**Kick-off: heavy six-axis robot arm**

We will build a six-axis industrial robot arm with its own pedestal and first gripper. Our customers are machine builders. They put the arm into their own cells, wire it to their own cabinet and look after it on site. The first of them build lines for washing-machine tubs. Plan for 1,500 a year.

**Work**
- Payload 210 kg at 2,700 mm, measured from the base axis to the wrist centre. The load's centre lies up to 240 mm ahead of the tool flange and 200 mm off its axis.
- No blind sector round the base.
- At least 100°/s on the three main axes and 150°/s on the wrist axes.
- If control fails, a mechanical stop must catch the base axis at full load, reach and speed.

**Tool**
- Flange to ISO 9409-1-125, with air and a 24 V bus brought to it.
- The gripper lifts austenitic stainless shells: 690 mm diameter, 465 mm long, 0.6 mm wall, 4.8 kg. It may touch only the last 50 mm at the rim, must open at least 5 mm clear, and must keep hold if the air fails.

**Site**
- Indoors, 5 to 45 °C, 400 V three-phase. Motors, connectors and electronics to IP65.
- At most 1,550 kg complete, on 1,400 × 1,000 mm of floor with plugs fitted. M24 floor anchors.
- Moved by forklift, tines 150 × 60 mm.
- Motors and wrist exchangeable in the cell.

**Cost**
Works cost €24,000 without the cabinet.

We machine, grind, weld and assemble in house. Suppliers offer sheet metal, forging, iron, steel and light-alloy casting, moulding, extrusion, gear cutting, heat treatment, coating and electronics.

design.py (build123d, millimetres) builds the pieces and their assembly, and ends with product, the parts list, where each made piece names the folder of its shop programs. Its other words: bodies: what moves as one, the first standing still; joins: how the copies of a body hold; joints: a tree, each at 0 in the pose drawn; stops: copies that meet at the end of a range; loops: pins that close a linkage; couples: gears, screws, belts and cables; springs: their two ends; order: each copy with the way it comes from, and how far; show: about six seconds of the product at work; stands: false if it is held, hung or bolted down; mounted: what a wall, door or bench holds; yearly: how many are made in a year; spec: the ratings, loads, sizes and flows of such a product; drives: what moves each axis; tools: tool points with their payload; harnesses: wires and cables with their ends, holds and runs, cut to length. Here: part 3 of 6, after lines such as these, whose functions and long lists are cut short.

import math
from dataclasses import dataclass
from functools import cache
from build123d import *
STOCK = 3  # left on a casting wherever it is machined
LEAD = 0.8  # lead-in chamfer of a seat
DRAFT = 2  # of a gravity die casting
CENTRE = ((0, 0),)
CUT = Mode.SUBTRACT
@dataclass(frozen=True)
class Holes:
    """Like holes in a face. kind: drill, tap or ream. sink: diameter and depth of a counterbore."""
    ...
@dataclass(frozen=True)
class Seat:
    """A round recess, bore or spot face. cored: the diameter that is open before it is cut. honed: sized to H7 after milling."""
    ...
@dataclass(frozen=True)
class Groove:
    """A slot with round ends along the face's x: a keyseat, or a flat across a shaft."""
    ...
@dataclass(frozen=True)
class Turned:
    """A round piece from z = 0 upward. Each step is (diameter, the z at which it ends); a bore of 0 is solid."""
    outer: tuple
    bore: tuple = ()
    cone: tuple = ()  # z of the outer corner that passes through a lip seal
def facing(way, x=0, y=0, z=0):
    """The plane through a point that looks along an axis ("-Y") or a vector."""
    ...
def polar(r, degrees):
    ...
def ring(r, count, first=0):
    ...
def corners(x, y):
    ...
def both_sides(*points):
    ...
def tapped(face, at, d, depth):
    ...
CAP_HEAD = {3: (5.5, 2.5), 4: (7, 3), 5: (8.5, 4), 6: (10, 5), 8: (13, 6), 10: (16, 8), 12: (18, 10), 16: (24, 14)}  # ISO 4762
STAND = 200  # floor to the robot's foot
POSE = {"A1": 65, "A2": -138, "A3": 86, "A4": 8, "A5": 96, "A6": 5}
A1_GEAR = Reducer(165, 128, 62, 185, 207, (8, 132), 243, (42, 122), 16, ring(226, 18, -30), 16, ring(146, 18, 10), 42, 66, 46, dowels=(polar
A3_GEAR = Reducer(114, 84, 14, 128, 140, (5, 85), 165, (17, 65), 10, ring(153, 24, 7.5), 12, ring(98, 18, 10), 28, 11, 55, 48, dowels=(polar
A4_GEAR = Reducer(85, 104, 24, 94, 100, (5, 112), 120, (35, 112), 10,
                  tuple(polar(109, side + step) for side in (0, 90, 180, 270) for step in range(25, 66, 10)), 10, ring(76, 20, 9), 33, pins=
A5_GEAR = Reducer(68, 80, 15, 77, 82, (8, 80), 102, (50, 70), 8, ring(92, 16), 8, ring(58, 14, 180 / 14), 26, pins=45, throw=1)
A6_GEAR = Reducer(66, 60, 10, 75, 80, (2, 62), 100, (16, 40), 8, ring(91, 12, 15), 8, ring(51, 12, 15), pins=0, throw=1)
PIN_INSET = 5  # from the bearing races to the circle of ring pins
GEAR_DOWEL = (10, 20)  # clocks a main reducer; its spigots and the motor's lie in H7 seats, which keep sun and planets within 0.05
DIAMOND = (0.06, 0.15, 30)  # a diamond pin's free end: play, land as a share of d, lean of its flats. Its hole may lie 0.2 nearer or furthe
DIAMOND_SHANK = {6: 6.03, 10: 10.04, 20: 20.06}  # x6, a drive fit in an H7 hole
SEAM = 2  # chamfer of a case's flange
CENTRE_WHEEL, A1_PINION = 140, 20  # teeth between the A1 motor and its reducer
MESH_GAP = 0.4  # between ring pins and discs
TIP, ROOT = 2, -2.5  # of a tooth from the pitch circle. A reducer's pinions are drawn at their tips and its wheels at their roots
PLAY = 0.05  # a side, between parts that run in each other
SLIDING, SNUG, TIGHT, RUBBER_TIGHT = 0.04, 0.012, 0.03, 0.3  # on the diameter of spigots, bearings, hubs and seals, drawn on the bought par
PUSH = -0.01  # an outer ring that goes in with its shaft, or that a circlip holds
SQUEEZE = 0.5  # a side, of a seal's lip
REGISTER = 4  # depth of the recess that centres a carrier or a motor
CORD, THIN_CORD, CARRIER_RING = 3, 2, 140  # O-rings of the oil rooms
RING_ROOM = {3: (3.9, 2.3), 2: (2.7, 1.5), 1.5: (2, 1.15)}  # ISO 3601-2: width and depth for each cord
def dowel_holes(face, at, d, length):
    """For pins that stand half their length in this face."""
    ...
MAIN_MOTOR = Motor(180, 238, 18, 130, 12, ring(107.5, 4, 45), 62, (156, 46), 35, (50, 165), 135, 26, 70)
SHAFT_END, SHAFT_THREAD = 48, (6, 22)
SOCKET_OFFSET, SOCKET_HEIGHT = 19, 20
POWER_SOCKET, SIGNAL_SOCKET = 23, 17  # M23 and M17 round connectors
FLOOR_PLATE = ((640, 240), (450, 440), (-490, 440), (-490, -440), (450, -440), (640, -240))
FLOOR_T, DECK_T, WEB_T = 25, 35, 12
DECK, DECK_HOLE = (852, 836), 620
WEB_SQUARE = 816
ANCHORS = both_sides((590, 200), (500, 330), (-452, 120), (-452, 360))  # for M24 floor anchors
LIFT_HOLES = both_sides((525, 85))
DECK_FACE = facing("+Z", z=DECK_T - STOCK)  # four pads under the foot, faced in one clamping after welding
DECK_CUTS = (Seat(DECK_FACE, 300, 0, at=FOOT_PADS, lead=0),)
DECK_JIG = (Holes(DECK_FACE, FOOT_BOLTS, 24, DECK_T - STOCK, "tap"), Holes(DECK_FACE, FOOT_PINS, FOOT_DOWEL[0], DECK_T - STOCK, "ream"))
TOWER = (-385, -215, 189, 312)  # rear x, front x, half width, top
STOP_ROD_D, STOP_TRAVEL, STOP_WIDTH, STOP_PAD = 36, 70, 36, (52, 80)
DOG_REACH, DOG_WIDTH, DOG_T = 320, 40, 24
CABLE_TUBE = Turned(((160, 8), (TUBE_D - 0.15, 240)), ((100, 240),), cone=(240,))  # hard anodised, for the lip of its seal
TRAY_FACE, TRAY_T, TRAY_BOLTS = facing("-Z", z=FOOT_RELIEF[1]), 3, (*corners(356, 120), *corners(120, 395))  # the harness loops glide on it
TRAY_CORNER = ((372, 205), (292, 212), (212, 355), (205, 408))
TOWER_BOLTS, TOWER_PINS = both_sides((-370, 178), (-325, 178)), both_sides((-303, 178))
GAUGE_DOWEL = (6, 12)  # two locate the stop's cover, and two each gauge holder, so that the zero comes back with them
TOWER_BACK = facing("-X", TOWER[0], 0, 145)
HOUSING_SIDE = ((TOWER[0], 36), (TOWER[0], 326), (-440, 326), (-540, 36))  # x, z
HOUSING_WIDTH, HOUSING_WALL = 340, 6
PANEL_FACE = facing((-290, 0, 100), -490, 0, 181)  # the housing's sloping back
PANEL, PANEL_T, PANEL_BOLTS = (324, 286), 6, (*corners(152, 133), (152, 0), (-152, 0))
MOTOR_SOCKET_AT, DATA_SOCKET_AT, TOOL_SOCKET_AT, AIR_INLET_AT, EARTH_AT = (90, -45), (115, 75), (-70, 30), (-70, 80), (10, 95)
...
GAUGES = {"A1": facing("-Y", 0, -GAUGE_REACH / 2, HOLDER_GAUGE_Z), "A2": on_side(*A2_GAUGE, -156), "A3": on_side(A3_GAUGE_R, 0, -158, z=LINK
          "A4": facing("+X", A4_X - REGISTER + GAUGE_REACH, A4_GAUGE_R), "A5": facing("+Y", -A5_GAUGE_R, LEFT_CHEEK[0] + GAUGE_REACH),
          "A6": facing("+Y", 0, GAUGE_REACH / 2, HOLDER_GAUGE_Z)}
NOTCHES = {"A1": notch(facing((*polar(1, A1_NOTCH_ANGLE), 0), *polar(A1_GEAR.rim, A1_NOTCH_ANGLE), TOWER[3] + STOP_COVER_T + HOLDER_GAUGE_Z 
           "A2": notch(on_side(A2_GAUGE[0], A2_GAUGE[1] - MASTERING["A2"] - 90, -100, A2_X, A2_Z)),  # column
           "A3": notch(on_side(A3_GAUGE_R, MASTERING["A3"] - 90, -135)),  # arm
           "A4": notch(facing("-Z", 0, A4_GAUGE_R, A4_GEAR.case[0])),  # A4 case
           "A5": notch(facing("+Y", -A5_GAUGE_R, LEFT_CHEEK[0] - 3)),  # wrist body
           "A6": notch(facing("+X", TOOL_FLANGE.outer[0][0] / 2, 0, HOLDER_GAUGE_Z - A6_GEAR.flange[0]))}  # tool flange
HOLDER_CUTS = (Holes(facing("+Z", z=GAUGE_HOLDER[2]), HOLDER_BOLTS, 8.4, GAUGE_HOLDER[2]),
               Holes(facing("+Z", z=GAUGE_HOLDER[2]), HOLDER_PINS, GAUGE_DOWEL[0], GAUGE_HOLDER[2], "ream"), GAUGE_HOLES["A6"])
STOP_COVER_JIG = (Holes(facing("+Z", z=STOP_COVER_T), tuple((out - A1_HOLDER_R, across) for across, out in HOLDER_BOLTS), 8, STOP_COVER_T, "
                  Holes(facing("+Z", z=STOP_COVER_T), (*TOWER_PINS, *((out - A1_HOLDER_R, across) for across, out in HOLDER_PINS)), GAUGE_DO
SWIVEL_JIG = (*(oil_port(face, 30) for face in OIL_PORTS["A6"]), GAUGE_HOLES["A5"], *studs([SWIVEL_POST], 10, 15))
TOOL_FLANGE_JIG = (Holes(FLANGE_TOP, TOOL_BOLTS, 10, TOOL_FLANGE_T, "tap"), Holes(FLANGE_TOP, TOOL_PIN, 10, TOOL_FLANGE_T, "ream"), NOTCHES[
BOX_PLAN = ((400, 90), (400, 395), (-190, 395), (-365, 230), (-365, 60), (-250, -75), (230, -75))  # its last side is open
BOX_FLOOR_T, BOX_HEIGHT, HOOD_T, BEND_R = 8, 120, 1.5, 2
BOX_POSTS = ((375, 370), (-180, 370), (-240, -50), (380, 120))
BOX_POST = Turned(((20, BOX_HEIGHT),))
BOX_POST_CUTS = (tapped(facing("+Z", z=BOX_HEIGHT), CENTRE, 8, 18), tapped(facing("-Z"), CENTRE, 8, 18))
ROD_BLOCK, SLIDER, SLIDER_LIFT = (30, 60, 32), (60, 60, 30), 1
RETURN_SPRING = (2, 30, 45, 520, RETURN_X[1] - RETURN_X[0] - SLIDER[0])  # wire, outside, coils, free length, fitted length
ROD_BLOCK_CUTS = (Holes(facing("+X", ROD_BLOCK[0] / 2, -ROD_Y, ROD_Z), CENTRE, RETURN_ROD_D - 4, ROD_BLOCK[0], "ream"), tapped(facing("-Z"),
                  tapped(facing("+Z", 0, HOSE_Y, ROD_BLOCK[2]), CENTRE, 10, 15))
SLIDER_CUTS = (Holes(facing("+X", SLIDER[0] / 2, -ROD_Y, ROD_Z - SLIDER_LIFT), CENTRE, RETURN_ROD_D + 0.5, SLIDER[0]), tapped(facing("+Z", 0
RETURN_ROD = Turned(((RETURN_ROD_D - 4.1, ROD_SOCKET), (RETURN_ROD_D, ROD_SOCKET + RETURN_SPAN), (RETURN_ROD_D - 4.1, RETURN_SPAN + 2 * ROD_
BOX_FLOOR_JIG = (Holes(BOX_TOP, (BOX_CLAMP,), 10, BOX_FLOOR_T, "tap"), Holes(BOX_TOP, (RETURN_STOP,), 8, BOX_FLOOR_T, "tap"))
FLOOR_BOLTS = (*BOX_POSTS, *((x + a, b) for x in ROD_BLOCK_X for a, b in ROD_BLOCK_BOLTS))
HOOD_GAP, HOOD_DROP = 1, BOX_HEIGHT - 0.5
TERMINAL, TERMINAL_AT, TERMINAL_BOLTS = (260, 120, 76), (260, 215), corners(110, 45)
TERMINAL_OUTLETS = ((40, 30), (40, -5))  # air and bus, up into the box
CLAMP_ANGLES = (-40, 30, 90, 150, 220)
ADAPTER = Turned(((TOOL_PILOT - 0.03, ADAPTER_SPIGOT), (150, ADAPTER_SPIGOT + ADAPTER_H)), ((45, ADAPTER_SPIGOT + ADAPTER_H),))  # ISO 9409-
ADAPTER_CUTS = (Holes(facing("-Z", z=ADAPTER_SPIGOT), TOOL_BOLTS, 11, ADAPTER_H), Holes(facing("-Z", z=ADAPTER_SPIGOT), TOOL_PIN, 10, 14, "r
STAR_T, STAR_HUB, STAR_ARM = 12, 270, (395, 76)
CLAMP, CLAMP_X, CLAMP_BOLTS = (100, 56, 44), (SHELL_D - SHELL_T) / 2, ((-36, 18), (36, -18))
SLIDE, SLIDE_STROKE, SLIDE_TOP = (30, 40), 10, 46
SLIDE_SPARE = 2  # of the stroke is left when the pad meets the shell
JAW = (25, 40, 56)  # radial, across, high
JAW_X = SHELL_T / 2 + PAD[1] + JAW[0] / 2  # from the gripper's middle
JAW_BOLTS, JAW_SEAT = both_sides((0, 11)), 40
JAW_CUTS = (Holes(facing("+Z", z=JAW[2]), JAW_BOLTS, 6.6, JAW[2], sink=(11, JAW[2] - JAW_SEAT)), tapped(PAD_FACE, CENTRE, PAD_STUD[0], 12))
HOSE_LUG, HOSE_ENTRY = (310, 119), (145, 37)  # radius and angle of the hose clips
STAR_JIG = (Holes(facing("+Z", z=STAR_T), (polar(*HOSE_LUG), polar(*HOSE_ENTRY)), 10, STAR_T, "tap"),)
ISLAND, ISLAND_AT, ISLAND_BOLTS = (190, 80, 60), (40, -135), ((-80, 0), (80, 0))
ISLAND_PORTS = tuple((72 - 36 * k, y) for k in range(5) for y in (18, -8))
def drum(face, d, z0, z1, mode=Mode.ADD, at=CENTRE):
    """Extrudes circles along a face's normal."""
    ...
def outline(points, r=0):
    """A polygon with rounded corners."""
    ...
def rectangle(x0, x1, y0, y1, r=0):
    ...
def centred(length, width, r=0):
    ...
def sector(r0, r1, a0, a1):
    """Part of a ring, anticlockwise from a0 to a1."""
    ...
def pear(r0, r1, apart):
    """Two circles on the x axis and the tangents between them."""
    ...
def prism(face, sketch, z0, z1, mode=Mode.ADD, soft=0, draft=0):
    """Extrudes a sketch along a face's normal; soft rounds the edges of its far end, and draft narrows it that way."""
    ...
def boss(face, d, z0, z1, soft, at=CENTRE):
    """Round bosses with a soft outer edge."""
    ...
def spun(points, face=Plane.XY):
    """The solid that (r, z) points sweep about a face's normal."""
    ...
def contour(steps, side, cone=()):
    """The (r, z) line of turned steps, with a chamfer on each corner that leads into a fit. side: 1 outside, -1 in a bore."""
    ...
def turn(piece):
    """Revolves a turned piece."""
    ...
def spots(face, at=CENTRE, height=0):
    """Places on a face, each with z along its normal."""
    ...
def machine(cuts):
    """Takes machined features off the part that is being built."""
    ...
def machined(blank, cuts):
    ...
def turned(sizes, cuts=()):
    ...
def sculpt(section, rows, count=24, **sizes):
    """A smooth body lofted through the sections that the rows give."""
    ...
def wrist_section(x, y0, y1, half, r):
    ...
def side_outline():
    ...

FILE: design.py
@cache
def swivel_casting():
    left = facing("+Y")
    with BuildPart() as swivel:
        loft([left.offset(LEFT_CHEEK[0]) * pear(DRUM_D / 2, 86, 64), left.offset(LEFT_CHEEK[1] + STOCK) * pear(DRUM_D / 2 - 1, 100, 22)], ruled=True)
        prism(Plane.XZ, side_outline(), RIGHT_CHEEK[0], RIGHT_CHEEK[1] + STOCK)
        add(sculpt(wrist_section, BRIDGE_ROWS, 10))
        add(spun([(0, -24), (A6_GEAR.rim - 7, -24), (A6_GEAR.rim, -17.5), (A6_GEAR.rim, STOCK), (0, STOCK)], SWIVEL_FRONT))
        prism(GAUGES["A5"], rectangle(-11, 24, -11, 11, 10), -GAUGE_REACH, 0)
        boss(SWIVEL_POST, 30, -14, 0, 1)
        drum(left, HEAD_D + 7, -RIGHT_CHEEK[0], LEFT_CHEEK[0], CUT)
        drum(left, 2 * (A5_GEAR.body - STOCK), LEFT_CHEEK[0] - 1, 140, CUT)
        drum(A5_CASE_FACE, 201, STOCK, 60, CUT)
        for at, d in zip(SIDE_SEATS, (122, 80, 88)):  # the side gears' oil room
            drum(Plane.XZ, d, SIDE_FLOOR, SIDE_FLOOR + 40, CUT, (at,))
        drum(SIDE_PADS, 72, -12, STOCK)
        drum(SIDE_PADS, 46, -12, STOCK, at=SIDE_SEATS[1:2])
        drum(SLEEVE_FACE, SLEEVE_FLANGE[0], -3, STOCK)
        drum(SIDE_PADS, 48, -30, 10, CUT)
        prism(left, rectangle(SIDE_CENTRES - 22, 200, -24, 24, 21), -34, 28, CUT)  # room for the second bevel pair
        prism(SWIVEL_FRONT, rectangle(-28, 62, -56, 56, 36), -47, 0, CUT)
        drum(SWIVEL_FRONT, 2 * (A6_GEAR.body - STOCK), STOCK - 24, 10, CUT)
    return swivel.part


def make_swivel_housing():
    return machined(swivel_casting(), SWIVEL_CUTS + SWIVEL_JIG)


@cache
def dome_casting():
    r = DRUM_D / 2 - 1
    with BuildPart() as dome:
        with BuildSketch(facing("+Z", y=LEFT_CHEEK[1])):
            with BuildLine():
                Spline((r, 5), (r - 16, 23), (60, DOME_RISE - 5), (0, DOME_RISE), tangents=((-0.04, 1), (-1, 0)))
                Polyline((0, DOME_RISE), (0, -STOCK), (r + 0.3, -STOCK), (r, 5))
            make_face()
        revolve(axis=Axis.Y)
        for face, pad in ((DOME_PORT, 13), (SWIVEL_LEFT.offset(DOME_RISE + 1.5), 7)):
            add(spun([(0, -15), (pad + 1.5, -15), (pad, 0), (0, 0)], face))
        with BuildSketch(facing("+Z", y=LEFT_CHEEK[1])):
            with BuildLine():
                Spline((0, DOME_RISE - 7), (60, DOME_RISE - 12), (r - 17, 11), tangents=((1, 0), (1, -1.2)))
                Polyline((r - 17, 11), (r - 16, -STOCK), (0, -STOCK), (0, DOME_RISE - 7))
            make_face()
        revolve(axis=Axis.Y, mode=CUT)
    return dome.part


def make_dome_cover():
    return machined(dome_casting(), DOME_CUTS + DOME_JIG)


@cache
def side_cover_casting():
    with BuildPart() as cover:
        prism(SWIVEL_RIGHT, side_outline(), -STOCK, SIDE_COVER_T, soft=5, draft=DRAFT)
        prism(SWIVEL_RIGHT, pear(56, 42, SIDE_CENTRES), -STOCK - 1, 6, CUT, soft=4, draft=2 * DRAFT)
        add([at * spun([(0, -STOCK), (20, -STOCK), (21, 7), (0, 7)]) for at in spots(SWIVEL_RIGHT, SIDE_SEATS)])
    return cover.part


def make_side_cover():
    return machined(side_cover_casting(), SIDE_COVER_CUTS)


# ================================================================ pedestal and base fittings
def plate(sketch, thickness, *holes):
    """A flat cut piece; holes: (diameter, places)."""
    with BuildPart() as piece:
        extrude(sketch, thickness, dir=(0, 0, 1))
        for d, at in holes:
            drum(Plane.XY, d, 0, thickness, CUT, at)
    return piece.part


def make_floor_plate():
    return plate(outline(FLOOR_PLATE, 10), FLOOR_T, (DECK_HOLE + 100, CENTRE), (70, LIFT_HOLES), (26, ANCHORS))


def make_pedestal_web():
    return plate(rectangle(-WEB_SQUARE / 2, WEB_SQUARE / 2 - WEB_T, FLOOR_T, STAND - DECK_FACE.origin.Z), WEB_T)


def deck_blank():
    return plate(centred(*DECK, 6), DECK_T, (DECK_HOLE, CENTRE))


def make_pedestal_deck():
    return machined(deck_blank(), DECK_CUTS + DECK_JIG)


@cache
def connector_housing_casting():
    (front, bottom), _, (upper, top), (lower, _) = HOUSING_SIDE
    half, wall = HOUSING_WIDTH / 2, HOUSING_WALL
    with BuildPart() as housing:
        prism(Plane.XZ, outline(((front + STOCK, bottom), (front + STOCK, top), (upper - STOCK, top), (lower - STOCK, bottom))), -half, half)
        fillet(housing.edges().filter_by(Axis.X), 8)
        prism(Plane.XZ, outline(((front - 10, bottom + wall), (front - 10, top - wall), (upper + 4.5, top - wall), (lower + 8.6, bottom + wall)), 4),
              wall - half, half - wall, CUT)
        prism(TOWER_BACK, centred(244, 196, 25), -5, 14, CUT)
        drum(PANEL_FACE, 16, -20, -5, at=PANEL_BOLTS)
        prism(PANEL_FACE, centred(*PANEL_OPENING, 10), -14, 10, CUT)
        drum(Plane.XY, 12, bottom - 1, bottom + wall + 1, CUT, ((-500, 0),))  # drain
    return housing.part


def make_connector_housing():
    return machined(connector_housing_casting(), HOUSING_CUTS)


def panel_blank():
    with BuildPart() as panel:
        add(plate(centred(*PANEL, 6), PANEL_T, (6, PANEL_BOLTS)))
        prism(Plane.XY, Pos(*MOTOR_SOCKET_AT) * centred(*MOTOR_SOCKET_CUTOUT, 4), 0, PANEL_T, CUT)
    return panel.part


def make_connector_panel():
    return machined(panel_blank(), PANEL_JIG)


def stop_cover_blank():
    rear, front, half, _ = TOWER
    return plate(rectangle(rear + 1, front, -half, half, 10), STOP_COVER_T, (2 * A1_GEAR.rim + 8, CENTRE), (9, TOWER_BOLTS))


def make_stop_cover():
    return machined(stop_cover_blank(), STOP_COVER_JIG)

@cache
def stop_dog_casting():
    half = RING_NOTCH / 2 + 2
    key = ((A1_GEAR.rim, half), (DOG_KEY[0] + 8, half), (DOG_KEY[0], half - 8))
    with BuildPart() as dog:
        prism(DOG_FACE, sector(A1_GEAR.body + 3, A1_GEAR.rim + 3, -DOG_SPAN, DOG_SPAN), -DOG_T, -1)
        prism(DOG_FACE, outline((*DOG_NECK, *((x, -y) for x, y in DOG_NECK[-2::-1]))), -DOG_T, -1)
        drum(DOG_FACE, 30, -1, STOCK, at=DOG_BOLTS)
        prism(DOG_FACE, outline((*key, *((x, -y) for x, y in key[::-1])), 2), -1, DOG_KEY[2] + STOCK)
        prism(Plane.XZ, rectangle(DOG_REACH - 58, DOG_REACH, 241, 285, 18), -DOG_WIDTH / 2, DOG_WIDTH / 2)
    return dog.part


def make_stop_dog():
    return machined(stop_dog_casting(), DOG_CUTS)


def sawn(length, width, height):
    return plate(centred(length, width), height)


def make_trailing_stop():
    return machined(sawn(*STOP_BLOCK, STOP_WIDTH), STOP_BLOCK_CUTS)


def make_stop_guide():
    return turned(STOP_GUIDE)


@cache
def make_a1_buffer():
    return turned(CRUSH_SLEEVE)


def make_cable_tray():
    half = (*TRAY_CORNER, *((-x, y) for x, y in TRAY_CORNER[::-1]))
    return plate(outline((*half, *((-x, -y) for x, y in half)), 10), TRAY_T, (6, TRAY_BOLTS))


def make_cable_tube():
    return turned(CABLE_TUBE, CABLE_TUBE_CUTS)


# ================================================================ counterbalance
@cache
def cylinder_casting():
    x0, x1, width, z0, z1 = MANIFOLD
    with BuildPart() as cylinder:
        drum(Plane.XZ, 140, -22, 22)
        fillet(cylinder.edges().filter_by(GeomType.CIRCLE), 12)
        drum(CYLINDER_SIDE, 100, -10, STOCK)
        add(spun([*BARREL, (50, CYLINDER_END + STOCK), (0, CYLINDER_END + STOCK)]))
        drum(BREATHER, 14, -14, 0)
        prism(Plane.YZ, rectangle(-width / 2, width / 2, z0, z1, 5), x0, x1)
        for face, d in (*PORT_PADS, (GAUGE_FACE, 22)):
            drum(face, d, -2, STOCK)
        drum(Plane.XY, CYLINDER_CORE, CYLINDER_FLOOR - 2, CYLINDER_END + 10, CUT)
        drum(Plane.XZ, 70, -40, 40, CUT)
    return cylinder.part


def make_balance_cylinder():
    return machined(cylinder_casting(), CYLINDER_CUTS + CYLINDER_JIG)


@cache
def rod_eye_casting():
    with BuildPart() as eye:
        boss(Plane.XZ, 92, -21 - STOCK, 21, 4)
        drum(Plane.XY, 38, -EYE_SHANK - STOCK, -30)
        drum(Plane.XZ, 56, -30, 30, CUT)
    return eye.part


def make_rod_eye():
    return machined(rod_eye_casting(), ROD_EYE_CUTS)


def make_piston():
    return turned(PISTON, PISTON_CUTS)


def make_piston_rod():
    return turned(PISTON_ROD)


def make_rod_gland():
    return turned(GLAND, GLAND_CUTS)


def make_pivot_pin():
    return turned(PIVOT_PIN, PIVOT_PIN_CUTS)


def make_eye_pin():
    return turned(EYE_PIN, EYE_PIN_CUTS)


def make_eye_spacer():
    return turned(EYE_SPACER)


def make_pivot_spacer():
    return turned(PIVOT_SPACER)


# ================================================================ gears and shafts of the wrist
def flank(module, teeth, thin, radii):
    """(radius, half angle in degrees) along one flank of an involute tooth of 20 degrees."""
    pitch = module * teeth / 2
    base = pitch * math.cos(math.radians(20))

    def involute(r):
        a = math.acos(min(base / r, 1))
        return math.tan(a) - a
    half = (math.pi * module / 2 - thin) / (2 * pitch) + involute(pitch)
    return [(r, math.degrees(half - involute(r))) for r in radii]


def cut_teeth(module, teeth, z0, z1, thin=BACKLASH):
    """Cuts the gaps of a spur gear that has a tooth on its x axis."""
    pitch = module * teeth / 2
    root, tip = pitch - 1.25 * module, pitch + 1.1 * module
    start = max(root + 0.3 * module, pitch * math.cos(math.radians(20)))
    side = [polar(r, a - 180 / teeth) for r, a in flank(module, teeth, thin, [root, *(start + (tip - start) * t for t in (0, 0.15, 0.4, 0.7, 1))])]
    with BuildSketch() as gap:
        with BuildLine():
            Polyline((side[0][0], 0), *side[:2])
            Spline(*side[1:])
            Line(side[-1], (tip + 0.2, 0))
            mirror(about=Plane.XZ)
        make_face()
    with PolarLocations(0, teeth, 180 / teeth):
        add(Pos(0, 0, z0) * Solid.extrude(gap.face(), (0, 0, z1 - z0)), mode=CUT)


def spline_bore(module=SPLINE_MODULE, teeth=SPLINE_TEETH):
    """Corners of the bore that takes a shaft's toothed end."""
    pitch = module * teeth / 2
    side = flank(module, teeth, -0.06 * module, (pitch - 0.9 * module, pitch, pitch + 1.15 * module))
    return [polar(r, k * 360 / teeth + a) for k in range(teeth) for r, a in [(r, -a) for r, a in side] + side[::-1]]


def keyway_depth(bore, key):
    """From the axis to the floor of a hub's keyway."""
    return bore / 2 + key[1] * 0.4 + 0.3


def keyseat(d, z, key):
    return Groove(Plane((d / 2, 0, z), (0, 0, 1), (1, 0, 0)), key[2], key[0], key[1] * 0.6)


def drive_flat(d, z, length):
    return Groove(Plane((d / 2, 0, z), (0, 1, 0), (1, 0, 0)), d + 2 * length, length, FLAT_DEPTH)


def gear_blank(teeth, width, bore):
    return Turned(((MODULE * (teeth + 2), width),), ((bore, width),))


@cache
def toothed_disc(teeth, width):
    with BuildPart() as disc:
        turn(Turned(gear_blank(teeth, width, 0).outer))
        cut_teeth(MODULE, teeth, 0, width)
    return disc.part


def spur_gear(teeth, width, bore, key):
    with BuildPart() as gear:
        add(toothed_disc(teeth, width))
        add(spun([(0, 0), *contour(((bore, width),), -1), (0, width)]), mode=CUT)
        prism(Plane.XY, rectangle(0, keyway_depth(bore, key), -key[0] / 2, key[0] / 2), 0, width, CUT)
    return gear.part


def make_a4_wheel():
    return spur_gear(*A4_WHEEL)


def make_a5_wheel():
    return spur_gear(*A5_WHEEL)


def make_side_wheel():
    return spur_gear(*SIDE_WHEEL)


def make_side_pinion():
    return spur_gear(*SIDE_PINION)


def make_side_idler():
    with BuildPart() as idler:
        turn(SIDE_IDLER)
        cut_teeth(MODULE, IDLER_TEETH, SIDE_IDLER.outer[1][1], SIDE_IDLER.outer[2][1])
    return idler.part


def make_trunnion():
    return turned(TRUNNION, TRUNNION_CUTS)


def make_bearing_sleeve():
    return turned(SLEEVE, SLEEVE_CUTS)


def make_sleeve_shim():
    with BuildSketch() as disc:
        Circle(SLEEVE_FLANGE[0] / 2)
    return plate(disc.sketch, SHIM, (SLEEVE_D + 0.5, CENTRE), (4.5, SLEEVE_BOLTS))


@cache
def make_wrist_pinion():
    with BuildPart() as pinion:
        turn(PINION)
        cut_teeth(MODULE, PINION_TEETH, PINION.outer[1][1], PINION.outer[2][1])
        prism(Plane.XY, outline(spline_bore()), 0, PINION.outer[-1][1], CUT)
    return pinion.part


@cache
def make_shaft_stub():
    with BuildPart() as stub:
        turn(SHAFT_STUB)
        add(spun([(0, 0), (2.3, 0), (0, 4)]), mode=CUT)  # centre hole, 60 deg
        cut_teeth(SPLINE_MODULE, SPLINE_TEETH, 0, SPLINE_LENGTH)
    return stub.part


@cache
def make_shaft_tube():
    return turned(BORED_TUBE)


def coil(wire, outside, coils, free, fitted):
    """A compression spring's coils are drawn as a sleeve."""
    return tube(outside - 2 * wire, outside, fitted)


@cache
def make_shaft_spring():
    return coil(*SHAFT_SPRING)


def hollow_shaft_cuts():
    return keyseat(A5_WHEEL[2], 24, WHEEL_KEY), drive_flat(25, HOLLOW_SHAFT.outer[-1][1] - 6, 20)


def make_hollow_shaft():
    return turned(HOLLOW_SHAFT, hollow_shaft_cuts())


def central_shaft_cuts():
    return (drive_flat(12, CENTRAL_SHAFT.outer[-1][1] - 7, 20),)


def make_central_shaft():
    module, teeth, length = CENTRAL_SPLINE
    with BuildPart() as shaft:
        turn(CENTRAL_SHAFT)
        cut_teeth(module, teeth, 0, length, BACKLASH / 3)
        machine(central_shaft_cuts())
    return shaft.part


def cross_shaft_cuts():
    return keyseat(SIDE_WHEEL[2], 100, SIDE_KEY), drive_flat(12, 7, 20)


@cache
def make_cross_shaft():
    return turned(CROSS_SHAFT, cross_shaft_cuts())


def make_tool_flange():
    return turned(TOOL_FLANGE, TOOL_FLANGE_CUTS + TOOL_FLANGE_JIG)


# ================================================================ converter box, hose box and gripper
@cache
def converter_box_casting():
    length, width, height = RDC_BOX
    down = facing("-Z", z=height)
    with BuildPart() as box:
        prism(down, rectangle(-length / 2, length / 2, -width / 2, width / 2 + STOCK, 8), -STOCK, height, draft=DRAFT)
        prism(down, centred(length - 2 * RDC_RIM, width - 2 * RDC_RIM, 4), -STOCK, height - RDC_WALL, CUT, draft=DRAFT)
        add([Pos(*at) * spun([(0, RDC_WALL), (4.5, RDC_WALL), (3.9, BOARD_AT[2] + 2), (0, BOARD_AT[2] + 2)]) for at in BOARD_POSTS])
    return box.part


def make_converter_box():
    return machined(converter_box_casting(), RDC_CUTS)


def lid_o_ring(track, cord):
    """In its groove under z = 0. Its round cord is drawn square."""
    with BuildPart() as rubber:
        with BuildSketch(Plane.XY.offset(-RING_ROOM[cord][1])):
            for a, b in track:
                SlotCenterPoint(tuple((a + b) / 2)[:2], (b.X, b.Y), cord)
        extrude(amount=cord)
    return rubber.part


def make_converter_lid():
    return plate(centred(*RDC_BOX[:2], 8), RDC_LID_T, (4.5, RDC_LID_BOLTS))


def make_converter_board():
    return plate(centred(*BOARD), BOARD_T, (3.2, BOARD_BOLTS), (3, BOARD_PEGS))


def box_floor_blank():
    terminal = [(x + TERMINAL_AT[0], y + TERMINAL_AT[1]) for x, y in (*TERMINAL_BOLTS, *TERMINAL_OUTLETS)]
    return plate(outline(BOX_PLAN, 4), BOX_FLOOR_T, (13.5, LOAD_PADS), (9, FLOOR_BOLTS), (9, terminal[:4]), (24, terminal[4:]), (64, ((0, -55),)))


def make_box_floor():
    return machined(box_floor_blank(), BOX_FLOOR_JIG)


def hood_top():
    """Corners of the hood's flat top, which lies a bend inside the floor's outline."""
    points, inset = [Vector(*p) for p in BOX_PLAN], BEND_R + HOOD_T
    ways = [(b - a).normalized() for a, b in zip(points, points[1:] + points[:1])]
    return [p + (ways[k] - ways[k - 1]) * (inset / ways[k - 1].cross(ways[k]).Z) for k, p in enumerate(points)]


def hood_sides():
    """Start, direction and length of each bent side."""
    top = hood_top()
    return [(a + (b - a).normalized() * HOOD_GAP, (b - a).normalized(), (b - a).length - 2 * HOOD_GAP) for a, b in zip(top, top[1:])]


def make_box_hood():
    with BuildSketch() as side:
        add(Pos(0, -BEND_R) * sector(BEND_R, BEND_R + HOOD_T, 0, 90))
        add(rectangle(BEND_R, BEND_R + HOOD_T, -HOOD_DROP, -BEND_R))
    with BuildPart() as hood:
        add(plate(outline([(p.X, p.Y) for p in hood_top()]), HOOD_T, (9, BOX_POSTS)))
        for start, way, length in hood_sides():
            prism(Plane(start, (way.Y, -way.X, 0), -way), side.sketch, -length, 0)
    return hood.part


@cache
def make_box_post():
    return turned(BOX_POST, BOX_POST_CUTS)


@cache
def make_rod_block():
    return machined(sawn(*ROD_BLOCK), ROD_BLOCK_CUTS)


def make_return_rod():
    return turned(RETURN_ROD)


def make_hose_slider():
    return machined(sawn(*SLIDER), SLIDER_CUTS)


def make_return_spring():
    return coil(*RETURN_SPRING)


def port_cover_blank():
    with BuildSketch() as disc:
        Circle(PORT_COVER[0] / 2)
    return plate(disc.sketch, PORT_COVER[1])


def make_port_cover():
    return machined(port_cover_blank(), PORT_COVER_JIG)


def make_gripper_adapter():
    return turned(ADAPTER, ADAPTER_CUTS)


def star_bolts():
    """The screws of grippers and valve island."""
    arm = [(CLAMP_X + x, y) for x, y in CLAMP_BOLTS]
    island = [(x + ISLAND_AT[0], y + ISLAND_AT[1]) for x, y in ISLAND_BOLTS]
    return [tuple((Rot(0, 0, angle) * Pos(*at)).position)[:2] for angle in CLAMP_ANGLES for at in arm] + island


def star_blank():
    with BuildSketch() as star:
        Circle(STAR_HUB / 2)
        for angle in CLAMP_ANGLES:
            add(Rot(0, 0, angle) * rectangle(0, STAR_ARM[0], -STAR_ARM[1] / 2, STAR_ARM[1] / 2, 8))
        add(Rot(0, 0, HOSE_LUG[1]) * rectangle(0, HOSE_LUG[0] + 20, -18, 18, 8))
        add(Pos(*ISLAND_AT) * centred(ISLAND[0] + 10, ISLAND[1] + 10, 8))
    return plate(star.sketch, STAR_T, (45, CENTRE), (11, TOOL_BOLTS), (9, star_bolts()))


def make_gripper_star():
    return machined(star_blank(), STAR_JIG)


@cache
def make_gripper_jaw():
    return machined(sawn(*JAW), JAW_CUTS)


@cache
def make_gauge_holder():
    return machined(sawn(*GAUGE_HOLDER), HOLDER_CUTS)


# ================================================================ standard parts
@cache
def tube(bore, outside, length):
    return spun([(bore / 2, 0), (outside / 2, 0), (outside / 2, length), (bore / 2, length)])


def hexagon(across):
    return outline(ring(across / math.sqrt(3), 6))


@cache
def cap_screw(d, length):
    head, key = CAP_HEAD[d]
    with BuildPart() as screw:
        add(spun([(0, -length), (d / 2, -length), (d / 2, 0), (head / 2, 0), (head / 2, 0.9 * d), (0.44 * head, d), (0, d)]))
        prism(Plane.XY, hexagon(key), 0.45 * d, d, CUT)
    return screw.part


@cache
def button_screw():
    """ISO 7380 M5 x 10."""
    with BuildPart() as screw:
        boss(Plane.XY, 9.5, 0, 2.75, 2.3)
        drum(Plane.XY, 5, -10, 0)
        prism(Plane.XY, hexagon(3), 1, 2.75, CUT)
    return screw.part


@cache
def hex_head(d, length, across, height):
    """A hexagon bolt or screw plug."""
    with BuildPart() as bolt:
        prism(Plane.XY, hexagon(across), 0, height)
        drum(Plane.XY, d, -length, 0)
    return bolt.part


@cache
def dowel(d, length):
    return spun([(0, 0), (0.4 * d, 0), (d / 2, d / 10), (d / 2, length - d / 10), (0.4 * d, length), (0, length)])


@cache
def diamond_pin(d, length):
    """A dowel whose lower half is pressed in. Its upper half is relieved: it locates along y, and gives along x."""
    play, land, lean = DIAMOND
    r = (d - play) / 2
    half = ((land * d / 2, -r), (land * d / 2 + r * math.tan(math.radians(lean)), 0), (land * d / 2, r))
    with BuildSketch() as relief:
        Circle(d)
        add(outline((*half, (0, d), *((-x, -y) for x, y in half), (0, -d))), mode=CUT)
    with BuildPart() as pin:
        add(dowel(DIAMOND_SHANK[d], length))
        add(Pos(0, 0, length / 2) * tube(2 * r, 2 * d, length / 2), mode=CUT)
        prism(Plane.XY, relief.sketch, length / 2, length, CUT)
    return pin.part


def o_ring(d, cord=CORD):
    """Unsqueezed, in its recess under z = 0."""
    with BuildPart() as rubber:
        with Locations((0, 0, -RING_ROOM[cord][1] / 2)):
            Torus((d + cord) / 2, cord / 2)
    return rubber.part


def lip_seal(shaft, bore, width):
    r0, r1 = shaft / 2, (bore + RUBBER_TIGHT) / 2
    return spun([(r0 + 1, 0), (r1, 0), (r1, width), (r0 + 1, width), (r0 - 2 * SQUEEZE, 0.6 * width), (r0 - 2 * SQUEEZE, 0.4 * width)])


def cup_plug(bore, length, wall=1.5):
    r = bore / 2 + 2 * TIGHT
    return spun([(0, 0), (r, 0), (r, length), (r - wall, length), (r - wall, wall), (0, wall)])


def needles(shaft, bore, width):
    """A drawn cup needle bearing; its rollers are drawn as part of the cup."""
    return tube(shaft + PLAY, bore + 2 * TIGHT, width)


@cache
def circlip():
    """DIN 471 15 x 1, in its groove."""
    with BuildPart() as clip:
        prism(Plane.XY, sector(CIRCLIP_GROOVE[0] / 2, 9.3, 10, 350), 0, 1)
        for start in (10, 325):
            prism(Plane.XY, sector(8, 10.8, start, start + 25), 0, 1)
            drum(Plane.XY, 1.7, 0, 1, CUT, (polar(9, start + 12.5),))
    return clip.part


@cache
def bore_circlip(groove, thick, back, lug):
    """DIN 472, in its groove."""
    r = groove / 2
    with BuildPart() as clip:
        prism(Plane.XY, sector(r - lug + 0.4, r, 20, 340), 0, thick)
        drum(Plane.XY, 2 * (r - back + 1), 0, thick, CUT, ((1, 0),))  # it tapers from its back toward the lugs
        for start in (20, 318):
            prism(Plane.XY, sector(r - lug, r - 1.85, start, start + 22), 0, thick)
            drum(Plane.XY, 2.5, 0, thick, CUT, (polar(r - lug + 2.4, start + 11),))
    return clip.part


@cache
def oil_plug():
    """Its taper is drawn straight."""
    with BuildPart() as plug:
        boss(Plane.XY, 16, -8, 2, 0.8)
        prism(Plane.XY, hexagon(8), -3, 2, CUT)
    return plug.part


def lock_screw():
    """ISO 4028 M12 x 35, with its dog point toward -z."""
    with BuildPart() as screw:
        add(spun([(0, 0), (6, 0), (6, -29), (4.25, -29), (4.25, -35), (0, -35)]))
        prism(Plane.XY, hexagon(6), -8, 0, CUT)
    return screw.part


@cache
def cartridge(reach):
    """Its spring holds the gauge pin back until the mastering probe is screwed on in place of the cap."""
    with BuildPart() as gauge:
        add(studded(14, 14, (8, 8)))
        boss(facing("-Z"), 4, 8, reach, 1.8)
    return gauge.part


@cache
def core_cap():
    with BuildPart() as cap:
        boss(Plane.XY, CORE_HOLE + 10, 0, 3, 2)
        add(Pos(0, 0, -10) * tube(CORE_HOLE - 3, CORE_HOLE + 2 * SQUEEZE, 10))
    return cap.part


def split_gland():
    """Its halves close round the cables, so that the plugs pass its hole in the cover. Its two-hole insert is drawn with one."""
    with BuildPart() as gland:
        add(hex_head(40, 10, 46, 8))
        boss(Plane.XY, 42, 8, 22, 4)
        drum(Plane.XY, 14, -10, 22, CUT)
    return gland.part


def conduit_guide(height):
    """A ring that flares to both sides, through which the conduit slides along x."""
    with BuildPart() as guide:
        add(studded(24, height - GUIDE_BORE / 2 - 6, POST_STUD))
        with Locations(facing("+X", z=height)):
            Torus(GUIDE_BORE / 2 + 8, 8)
    return guide.part


def raceway(bore, outside, width, play=0):
    r = bore / 2 + 0.16 * (outside - bore) + play
    return [(r, 0), (r, 0.4 * width), (r - 0.8, width / 2), (r, 0.6 * width), (r, width)]


def inner_ring(bore, outside, width):
    return spun([*raceway(bore, outside, width), (bore / 2, width), (bore / 2, 0)])


def outer_ring(bore, outside, width, fit=SNUG):
    return spun([*raceway(bore, outside, width, PLAY), ((outside + fit) / 2, width), ((outside + fit) / 2, 0)])


@cache
def parallel_key(key):
    """Lies in its keyseat, whose mouth is at z = 0."""
    with BuildPart() as piece:
        with BuildSketch(Plane.XY.offset(-0.6 * key[1])):
            SlotOverall(key[2], key[0])
        extrude(amount=key[1])
    return piece.part


def buffer_pad(d, height):
    with BuildPart() as pad:
        boss(Plane.XY, d, 0, height, 3)
    return pad.part


@cache
def studded(d, height, stud, soft=2):
    """A round buffer or gauge on a threaded stud."""
    with BuildPart() as piece:
        boss(Plane.XY, d, 0, height, soft)
        drum(Plane.XY, stud[0], -stud[1], 0)
    return piece.part


@cache
def conduit_clamp(*bores):
    """The conduits run along x. Its hinged halves are drawn shut, as one."""
    centres = [(0, CLAMP_HEIGHT + k * CLAMP_PITCH) for k in range(len(bores))]
    with BuildPart() as clamp:
        add(studded(28, CLAMP_HEIGHT - bores[0] / 2 - 3, POST_STUD))
        for centre in centres:
            drum(Plane.YZ, CLAMP_PITCH + 6 if len(bores) > 1 else bores[0] + 16, -CLAMP_WIDTH / 2, CLAMP_WIDTH / 2, at=(centre,))
            prism(Plane.YZ, Pos(*centre) * centred(bores[0] + 30, 18, 3), -9, 9)
        for bore, centre in zip(bores, centres):
            drum(Plane.YZ, bore, -CLAMP_WIDTH, CLAMP_WIDTH, CUT, (centre,))
    return clamp.part


@cache
def cable_gland():
    with BuildPart() as gland:
        add(hex_head(12, 8, 15, 3.5))
        drum(Plane.XY, 12, 3.5, 5.5)
        boss(Plane.XY, 16.7, 5.5, 22, 3)
        drum(Plane.XY, 5.6, -8, 22, CUT)
    return gland.part


@cache
def panel_socket(d):
    """A round socket or air coupling that screws into the panel."""
    with BuildPart() as socket:
        add(hex_head(d, PANEL_T + 10, d + 7, 6))
        drum(Plane.XY, d + 1, 6, 22)
        drum(Plane.XY, d - 4, 10, 22, CUT)
    return socket.part


def make_motor_socket():
    with BuildPart() as socket:
        prism(Plane.XY, centred(MOTOR_SOCKET_CUTOUT[0] - 1, MOTOR_SOCKET_CUTOUT[1] - 1, 4), -PANEL_T - 10, 0)
        prism(Plane.XY, centred(MOTOR_PLUG[0] + 4, MOTOR_PLUG[1] + 28, 4), 0, 5)
        prism(Plane.XY, centred(*MOTOR_PLUG[:2], 6), 5, MOTOR_SOCKET_H)
        prism(Plane.XY, centred(*MOTOR_SOCKET_CUTOUT, 4), MOTOR_SOCKET_H - 14, MOTOR_SOCKET_H, CUT)
        drum(Plane.XY, 5.5, 0, 5, CUT, MOTOR_SOCKET_BOLTS)
    return socket.part


def make_motor_plug():
    width, length, height = MOTOR_PLUG
    with BuildPart() as hood:
        prism(Plane.XY, centred(width, length, 8), 0, height, soft=6)
        prism(Plane.XY, centred(*MOTOR_SOCKET_CUTOUT, 4), -12, 0)
        drum(Plane.YZ, 9, -width / 2 - 5, width / 2 + 5, at=((-35, 10), (35, 10)))
        drum(facing("+Y", 0, length / 2, height / 2), 36, 0, 24)
    return hood.part


def make_data_plug():
    with BuildPart() as plug:
        drum(Plane.XY, 16, -10, 0)
        boss(Plane.XY, 24, 0, 46, 8)
        drum(facing("+Y", z=30), 18, 0, 36)
    return plug.part


@cache
def make_accumulator():
    d, length, neck = ACCUMULATOR
    with BuildPart() as vessel:
        drum(Plane.XY, d, neck, neck + length)
        fillet(vessel.edges().filter_by(GeomType.CIRCLE), 0.42 * d)
        add([Pos(0, 0, neck + length / 2 + z) * tube(d - 2, d + 2, 2) for z in (-21, -1, 19)], mode=CUT)  # its seam, and the beads that hold the diaphragm
        add(hex_head(20, 16, 36, neck + 1))
        boss(Plane.XY, 30, neck + length - 4, neck + length + 10, 3)
    return vessel.part


def make_valve_terminal():
    """Hangs under z = 0."""
    length, width, height = TERMINAL
    with BuildPart() as terminal:
        prism(Plane.XY, centred(length, width, 6), -height + 22, 0)
        for k in range(6):
            prism(Plane.XY, Pos(40 * k - 100, 0) * centred(36, width - 12, 3), -height, -height + 22)
            drum(Plane.XY, 14, -height - 10, -height, at=both_sides((40 * k - 100, 30)))
        drum(Plane.XY, 16, 0, 16, at=TERMINAL_OUTLETS)
        drum(Plane.XY, 8, -16, 0, CUT, TERMINAL_BOLTS)
    return terminal.part


def make_valve_island():
    length, width, height = ISLAND
    with BuildPart() as island:
        prism(Plane.XY, centred(length, width, 4), 0, 26)
        for x, _ in ISLAND_PORTS[::2]:
            prism(Plane.XY, Pos(x, 0) * centred(32, width - 6, 3), 26, height)
            drum(Plane.XZ, 10, width / 2 - 5, width / 2 + 45, at=((x - 9, 42), (x + 9, 42)))
        drum(Plane.XY, 8, 0, 18, CUT, ISLAND_BOLTS)
    return island.part


def slide_section(play=0):
    """The T of a gripper's jaw and of its guide."""
    half = SLIDE[1] / 2 + play
    right = ((half + 4, 26 - play), (half + 4, 36 + play), (half, 36 + play), (half, SLIDE_TOP))
    return outline((*right, *((-y, z) for y, z in right[::-1])))


@cache
def make_clamp_cylinder():
    length, width, height = CLAMP
    reach = JAW_X + SLIDE[0] / 2 + SLIDE_STROKE - SLIDE_SPARE
    with BuildPart() as cylinder:
        prism(Plane.YZ, rectangle(-width / 2, width / 2, 0, height, 3), -length / 2, length / 2)
        prism(Plane.YZ, slide_section(PLAY), -reach, reach, CUT)
        drum(Plane.XY, 8, 0, 18, CUT, CLAMP_BOLTS)
    return cylinder.part


@cache
def make_clamp_slide():
    with BuildPart() as slide:
        prism(Plane.YZ, slide_section(), -SLIDE[0] / 2, SLIDE[0] / 2)
        drum(Plane.XY, 6, SLIDE_TOP - 13, SLIDE_TOP, CUT, JAW_BOLTS)
    return slide.part


# ================================================================ reducers
CLEARANCE = {6: 6.6, 8: 9, 10: 11, 12: 13.5, 16: 17.5}  # ISO 273


def cranks(gear):
    """Three crankshafts in a two-stage reducer; one on the axis in a single stage."""
    return ring(gear.sun + gear.planet, 3) if gear.sun else CENTRE


def journal(gear):
    return round(0.32 * (gear.sun + gear.planet)) if gear.sun else 2 * gear.bore

def carrier_posts(gear):
    """Diameter and places of the posts that join the carrier's halves through the discs."""
    return (1.8 * journal(gear), ring(gear.sun + gear.planet, 3, 60)) if gear.sun else (12, A5_GEAR.carrier_bolts)


def disc_thickness(gear):
    return gear.height / 2 - gear.cheek - 1


def bearing_width(gear):
    return gear.cheek - gear.case[0] - 10


def reducer_case(gear):
    (z0, z1), (f0, f1), pins = gear.case, gear.flange, gear.race - PIN_INSET
    with BuildPart() as case:
        drum(Plane.XY, 2 * gear.body - SLIDING, z0, z1)
        chamfer(case.edges().filter_by(GeomType.CIRCLE), LEAD)
        add(spun([(0, f0), (gear.rim - SEAM, f0), (gear.rim, f0 + SEAM), (gear.rim, f1 - SEAM), (gear.rim - SEAM, f1), (0, f1)]))
        drum(Plane.XY, 2 * pins, z0, z1, CUT)
        drum(Plane.XY, 2 * gear.race, z0, gear.cheek, CUT)
        drum(Plane.XY, 2 * gear.race, gear.height - gear.cheek, z1, CUT)
        drum(Plane.XY, CLEARANCE[gear.case_bolt], f0, f1, CUT, gear.case_bolts)
        if gear.pins:
            drum(Plane.XY, 5 * gear.throw - MESH_GAP, gear.cheek + 1, gear.height - gear.cheek - 1, at=ring(pins, gear.pins))
        if gear.dowels:
            machine([dowel_holes(facing("+Z", z=f1), gear.dowels[1:], *GEAR_DOWEL)])
        if gear is A1_GEAR:
            gap = Solid.extrude(rectangle(gear.body + 8, gear.rim + 20, -RING_NOTCH / 2, RING_NOTCH / 2, 8).face(), (0, 0, 36))
            with PolarLocations(0, len(gear.case_bolts)):
                add(Pos(0, 0, f0) * gap, mode=CUT)
            machine([NOTCHES["A1"]])
        if gear is A4_GEAR:
            machine([NOTCHES["A4"], tapped(facing("+Z", z=f1), WRIST_BOLTS, 8, WRIST_THREAD)])
        if gear is A6_GEAR:
            machine([dowel_holes(facing("-Z", A6_HOLDER_R, 0, f0), [at[::-1] for at in HOLDER_PINS], *GAUGE_DOWEL)])
    return case.part


def reducer_carrier(gear):
    with BuildPart() as carrier:
        drum(Plane.XY, 2 * gear.carrier - SLIDING, 0, gear.height)
        chamfer(carrier.edges().filter_by(GeomType.CIRCLE), LEAD)
        for z in (gear.cheek - bearing_width(gear) - 1, gear.height - gear.cheek + bearing_width(gear) + PLAY):  # shoulders of the main bearings
            drum(Plane.XY, 2 * gear.carrier + 8, z, z + 1 - PLAY)
        if gear.pins:
            post, posts = carrier_posts(gear)
            drum(Plane.XY, 2 * gear.race, gear.cheek, gear.height - gear.cheek, CUT)
            drum(Plane.XY, post, gear.cheek, gear.height - gear.cheek, at=posts)
            drum(Plane.XY, journal(gear), 4, gear.height, CUT, cranks(gear))
        else:
            drum(Plane.XY, 2 * gear.bore + 14, gear.cheek - PLAY, gear.height - gear.cheek + PLAY, CUT)
        drum(Plane.XY, 2 * gear.bore, 4 * (gear in (A3_GEAR, A6_GEAR)), gear.height, CUT)
        if gear is A5_GEAR:
            add(Pos(0, 0, -REGISTER) * tube(84, 100 - SLIDING, REGISTER))
            drum(Plane.XY, CLEARANCE[gear.carrier_bolt], 0, gear.height, CUT, gear.carrier_bolts)
        else:
            drum(Plane.XY, gear.carrier_bolt, 0, gear.cheek - 3, CUT, gear.carrier_bolts)
        if gear is A6_GEAR:
            drum(Plane.XY, TOOL_PILOT - SLIDING, -REGISTER, 0)
        if gear.dowels:
            machine([dowel_holes(facing("-Z"), [(x, -y) for x, y in gear.dowels[:1]], *GEAR_DOWEL)])
    return carrier.part


def main_bearing(gear):
    return tube(2 * (gear.carrier + PLAY), 2 * gear.race, bearing_width(gear))


def main_bearing_places(gear):
    return Pos(0, 0, gear.cheek - bearing_width(gear)), Pos(0, 0, gear.height - gear.cheek)


def main_seal(gear):
    r0, r1, z = gear.carrier + SQUEEZE, gear.race, gear.case[0] + 0.5
    return spun([(r0, z), (r1, z), (r1, z + 8), (r1 - 2, z + 8), (r1 - 2, z + 2), (r0 + 3, z + 2), (r0 + 2, z + 7), (r0, z + 7), (gear.carrier - SQUEEZE, z + 6), (r0, z + 4)])


def eccentrics(gear, angle=0):
    d, middle = 1.4 * journal(gear), gear.height / 2
    drum(Plane.XY, d - 2 * PLAY, gear.cheek + PLAY, middle, at=(polar(gear.throw, angle),))
    drum(Plane.XY, d - 2 * PLAY, middle, gear.height - gear.cheek - PLAY, at=(polar(-gear.throw, angle),))
    drum(Plane.XY, d + 4 * gear.throw, middle - 0.7, middle + 0.7)


@cache
def crankshaft(gear):
    """Two opposed eccentrics, and the planet gear."""
    with BuildPart() as crank:
        drum(Plane.XY, journal(gear) - 2 * PLAY, 5, gear.height + 2)
        eccentrics(gear)
        drum(Plane.XY, 2 * (gear.planet + ROOT), gear.height + 2, gear.height + 14)
    return crank.part


@cache
def cycloid_disc(gear, side):
    """One lobe fewer than there are ring pins; side: 1 for the first eccentric, -1 for the opposed one."""
    count, points = 8 * (gear.pins - 1), []
    for k in range(count):
        a = 360 * k / count
        pin, throw = Vector(*polar(gear.race - PIN_INSET, a)), Vector(*polar(side * gear.throw, gear.pins * a))
        points.append(pin - throw - (pin - throw * gear.pins).normalized() * 2.5 * gear.throw)
    post, posts = carrier_posts(gear)
    with BuildPart() as disc:
        with BuildSketch():
            with BuildLine():
                add([Edge.make_spline((points + points[:1])[k:k + 9]) for k in range(0, count, 8)])
            make_face()
            Circle(gear.bore + gear.throw, mode=CUT)
            with Locations(*cranks(gear)):
                Circle(0.7 * journal(gear), mode=CUT)
            with Locations(*posts):
                Circle(post / 2 + gear.throw + 0.2, mode=CUT)
        extrude(amount=disc_thickness(gear))
    return disc.part


def crank_angle(gear, carrier, case):
    way = (carrier.inverse() * case).x_axis.direction
    return gear.pins * math.degrees(math.atan2(way.Y, way.X))


def crank_places(gear, carrier, case):
    return [carrier * Pos(x, y) * Rot(0, 0, crank_angle(gear, carrier, case)) for x, y in cranks(gear)]


def disc_place(gear, carrier, case, side):
    z = gear.height / 2 - 0.8 - disc_thickness(gear) if side > 0 else gear.height / 2 + 0.8
    return carrier * Pos(*polar(side * gear.throw, crank_angle(gear, carrier, case)), z)


def make_centre_gear():
    top, sun, wheel = A1_GEAR.height, A1_GEAR.sun + TIP, CENTRE_WHEEL + ROOT
    return spun([(56, top - 32), (A1_GEAR.bore - PLAY, top - 32), (A1_GEAR.bore - PLAY, top + PLAY), (sun, top + PLAY), (sun, top + 18),
                 (wheel, top + 18), (wheel, top + 38), (70, top + 38), (70, top + 43.5), (56, top + 43.5)])


def motor_key(mode, play=0):
    prism(Plane.XY, rectangle(0, MAIN_MOTOR.shaft / 2 + 3 + 6 * play, -5 - play / 2, 5 + play / 2), -SHAFT_END, -6, mode)


def input_pinion(teeth, reach, sink, land=0):
    """A keyed sleeve for the motor's shaft, and the pinion. land: the diameter that is ground for a lip seal, clear of the teeth's run-out."""
    with BuildPart() as pinion:
        drum(Plane.XY, 50, -54, -6)
        drum(Plane.XY, 2 * (teeth + TIP), -reach, -54)
        if land:
            add(spun([(0, -54), (land / 2, -54), (land / 2, 25 - reach), (teeth + TIP, 20 - reach), (0, 20 - reach)]))
        machine([Seat(facing("+Z", z=-6), MAIN_MOTOR.shaft - 2 * PUSH, SHAFT_END - 6)])
        machine([Holes(facing("-Z", z=-reach), CENTRE, CLEARANCE[SHAFT_THREAD[0]], reach - SHAFT_END, sink=(11, sink) if sink else ())])
        motor_key(CUT, -2 * PUSH)
    return pinion.part


def flatted(d, z0, z1, mode=Mode.ADD):
    """A shaft end, or its bore, with a driving flat toward x."""
    with BuildSketch() as section:
        Circle(d / 2)
        add(rectangle(d / 2 - FLAT_DEPTH, d, -d, d), mode=CUT)
    prism(Plane.XY, section.sketch, z0, z1, mode)


def wrist_input(gear):
    with BuildPart() as shaft:
        drum(Plane.XY, 2 * (gear.bore - PLAY), 9 if gear is A4_GEAR else 5, gear.height + (gear is not A5_GEAR))
        eccentrics(gear, -POSE["A4"] * (gear is A4_GEAR))
        if gear is A4_GEAR:
            seat = gear.flange[1] + 18
            drum(Plane.XY, 56, gear.height + 1, seat)
            drum(Plane.XY, A4_WHEEL[2] + TIGHT, seat, seat + WHEEL_T)
            prism(Plane.XY, rectangle(0, keyway_depth(A4_WHEEL[2], INPUT_KEY) - 0.3, -INPUT_KEY[0] / 2, INPUT_KEY[0] / 2), seat, seat + WHEEL_T)
            drum(Plane.XY, 34, 0, seat + WHEEL_T, CUT)
        elif gear is A5_GEAR:
            flatted(20, A5_BEVEL[0] - A5_Y, 5)
        else:
            drum(Plane.XY, 16, gear.height, A6_X - SIDE_CENTRES - A6_HUB)
            flatted(12, gear.height, A6_X - SIDE_CENTRES - A6_BEVEL[0])
    return shaft.part


def bevel_gap(far, teeth, size):
    """The outline of a mitre gear's tooth gap on +x: the involute of its back cone, scaled about the apex by size."""
    module, cone = 2 * far / teeth, far * math.sqrt(2)
    side = []
    for r, half in flank(module, teeth * math.sqrt(2), BACKLASH, [cone + module * k for k in (-1.25, -0.7, -0.3, 0.1, 0.6, 1.3)]):
        point = Vector(*polar(r / math.sqrt(2), 180 / teeth - half * math.sqrt(2)), 2 * far - r / math.sqrt(2))
        side.append(point * (2 * far * size / (point.X + point.Z)))
    other = [Vector(p.X, -p.Y, p.Z) for p in side[::-1]]
    return Wire([Edge.make_spline(side), Edge.make_line(side[-1], other[0]), Edge.make_spline(other), Edge.make_line(other[-1], side[0])])


@cache
def bevel_gear(sizes, bore, shoulder, flat, first=0):
    """A mitre gear, z from the apex, with a tooth gap at the angle first; its spiral teeth are drawn straight."""
    near, far, teeth = sizes
    hub, back, end, tip = bore / 2 + 3.5, far * 1.15, shoulder - SHIM, math.sqrt(2) / teeth
    with BuildPart() as gear:
        add(spun([(0, near), (near, near), *((s * (1 + tip), s * (1 - tip)) for s in (near, far)), (2 * far - back, back), (hub, back), (hub, end), (0, end)]))
        gap = Solid.make_loft([bevel_gap(far, teeth, size) for size in (0.8 * near / far, 1.1)], ruled=True)
        with PolarLocations(0, teeth, first):
            add(gap, mode=CUT)
        flatted(bore - TIGHT, 0, end, CUT)
        drum(Plane.XY, bore - TIGHT, flat, end + 1, CUT)
    return gear.part


# ================================================================ servo motors
def motor_zones(motor):
    """Radius of the room inside, and z of stator's ends, brake's ends and rear bearing."""
    return round(motor.notch * math.sqrt(2)) - 6, motor.flange + 16, *(round(f * motor.length) for f in (0.56, 0.62, 0.72, 0.74))


@cache
def motor_housing(motor, rear_sockets=False):
    half, end = motor.side / 2, motor.length - motor.cap[1]
    room, _, _, _, _, shield = motor_zones(motor)
    with BuildSketch() as square:
        Rectangle(motor.side, motor.side)
        Circle(0.667 * motor.side, mode=Mode.INTERSECT)
    with BuildSketch() as waisted:
        Rectangle(motor.side, motor.side)
        with Locations(*corners(half, half)):
            RectangleRounded(2 * (half - motor.notch), 2 * (half - motor.notch), 10, mode=CUT)
        chamfer(waisted.vertices().filter_by(lambda v: max(abs(v.X), abs(v.Y)) > half - 0.1), 6)
    sockets = facing("+Z", z=motor.length) if rear_sockets else facing("+X", half, 0, motor.sockets)
    with BuildPart() as housing:
        prism(Plane.XY, waisted.sketch, 0, end)
        for z in motor.seams:
            prism(Plane.XY, centred(motor.side + 2, motor.side + 2) - centred(motor.side - 2, motor.side - 2), z, z + 1.5, CUT)
        prism(Plane.XY, square.sketch, 0, motor.flange)
        prism(Plane.XY, outline(ring(motor.cap[0] / 2 / math.cos(math.pi / 8), 8, 22.5), 8), end, motor.length, soft=4)
        drum(Plane.XY, motor.pilot - SLIDING, -REGISTER, 0)
        if not rear_sockets:  # the resolver cap's boss and screw heads
            boss(Plane.XY, 0.45 * motor.cap[0], motor.length, motor.length + 4, 2)
            for at in ring(0.38 * motor.cap[0], 4, 45):
                drum(Plane.XY, 8.5, motor.length, motor.length + 3, at=(at,))
                prism(Plane.XY, Pos(*at) * hexagon(4), motor.length, motor.length + 3, CUT)
        prism(sockets, centred(70, 34, 4), -2, 5)
        for x, d in ((-SOCKET_OFFSET, POWER_SOCKET), (SOCKET_OFFSET, SIGNAL_SOCKET)):
            drum(sockets, d, 5, SOCKET_HEIGHT, at=((x, 0),))
            drum(sockets, d - 3, SOCKET_HEIGHT - 2, SOCKET_HEIGHT, CUT, ((x, 0),))
        drum(Plane.XY, CLEARANCE[motor.bolt], 0, motor.flange, CUT, motor.bolts)
        drum(Plane.XY, 2 * room, motor.flange + 4, shield, CUT)
        drum(Plane.XY, motor.shaft + 26, 0, shield + 40, CUT)
        drum(Plane.XY, motor.shaft + 1, -REGISTER, 0, CUT)
    return housing.part


@cache
def motor_stator(motor):
    room, z0, z1, *_ = motor_zones(motor)
    gap = 0.6 * room + 0.5
    return spun([(gap + 4, z0 - 10), (room - 5, z0 - 10), (room - 5, z0), (room, z0), (room, z1), (room - 5, z1), (room - 5, z1 + 8),
                 (gap + 4, z1 + 8), (gap + 4, z1), (gap, z1), (gap, z0), (gap + 4, z0)])


@cache
def motor_brake(motor):
    room, _, _, z0, z1, _ = motor_zones(motor)
    return spun([(motor.shaft / 2 + 5, z0), (room, z0), (room, z1), (motor.shaft / 2 + 5, z1)])


@cache
def motor_resolver(motor):
    z = motor_zones(motor)[-1] + 20
    return spun([(motor.shaft / 2 + 0.5, z), (motor.shaft / 2 + 13, z), (motor.shaft / 2 + 13, z + 16), (motor.shaft / 2 + 0.5, z + 16)])


def motor_bearing(motor):
    return tube(motor.shaft + 2 * PLAY, motor.shaft + 26, 14)


@cache
def motor_rotor(motor, end):
    """Shaft, magnets and brake disc. end: a key, or a socket with coarse or fine teeth."""
    room, z0, z1, brake, _, shield = motor_zones(motor)
    with BuildPart() as rotor:
        drum(Plane.XY, motor.shaft, -SHAFT_END if end == "key" else -2, shield + 37)
        drum(Plane.XY, motor.shaft + 6, 14 + PLAY, shield - PLAY)
        drum(Plane.XY, 1.2 * room, z0, z1)
        drum(Plane.XY, 1.6 * room, brake - 4, brake - 0.3)
        if end == "key":
            motor_key(Mode.ADD)
            drum(Plane.XY, SHAFT_THREAD[0], -SHAFT_END, SHAFT_THREAD[1] - SHAFT_END, CUT)
        elif end == "teeth":
            prism(Plane.XY, outline(spline_bore()), -2, SHAFT_INSET + 2, CUT)
            drum(Plane.XY, SHAFT_SPRING[1] + 0.6, 0, SHAFT_INSET + SHAFT_SPRING[4], CUT)
        else:
            prism(Plane.XY, outline(spline_bore(*CENTRAL_SPLINE[:2])), 0, SHAFT_INSET + 2, CUT)
            drum(Plane.XY, 16, -2, 6, CUT)
    return rotor.part


# ================================================================ where the drives sit
def on(frame, face):
    return frame * face.location


def screwed(frame, face, at, height=0):
    return [frame * place for place in spots(face, at, height)]


def clamp_place(frame, post, way):
    return frame * Plane(post.origin, way, post.z_dir).location


def along_x(frame, x, way=1):
    """On the frame's x axis, with keys and flats upward."""
    return frame * Plane((x, 0, 0), (0, 0, 1), (way, 0, 0)).location


def pin_place(frame, at, z, way=1):
    """For a reducer's diamond pin, which stands half in a face and gives along the radius."""
    return frame * Plane((*at, z - way * GEAR_DOWEL[1] / 2), (*at, 0), (0, 0, way)).location
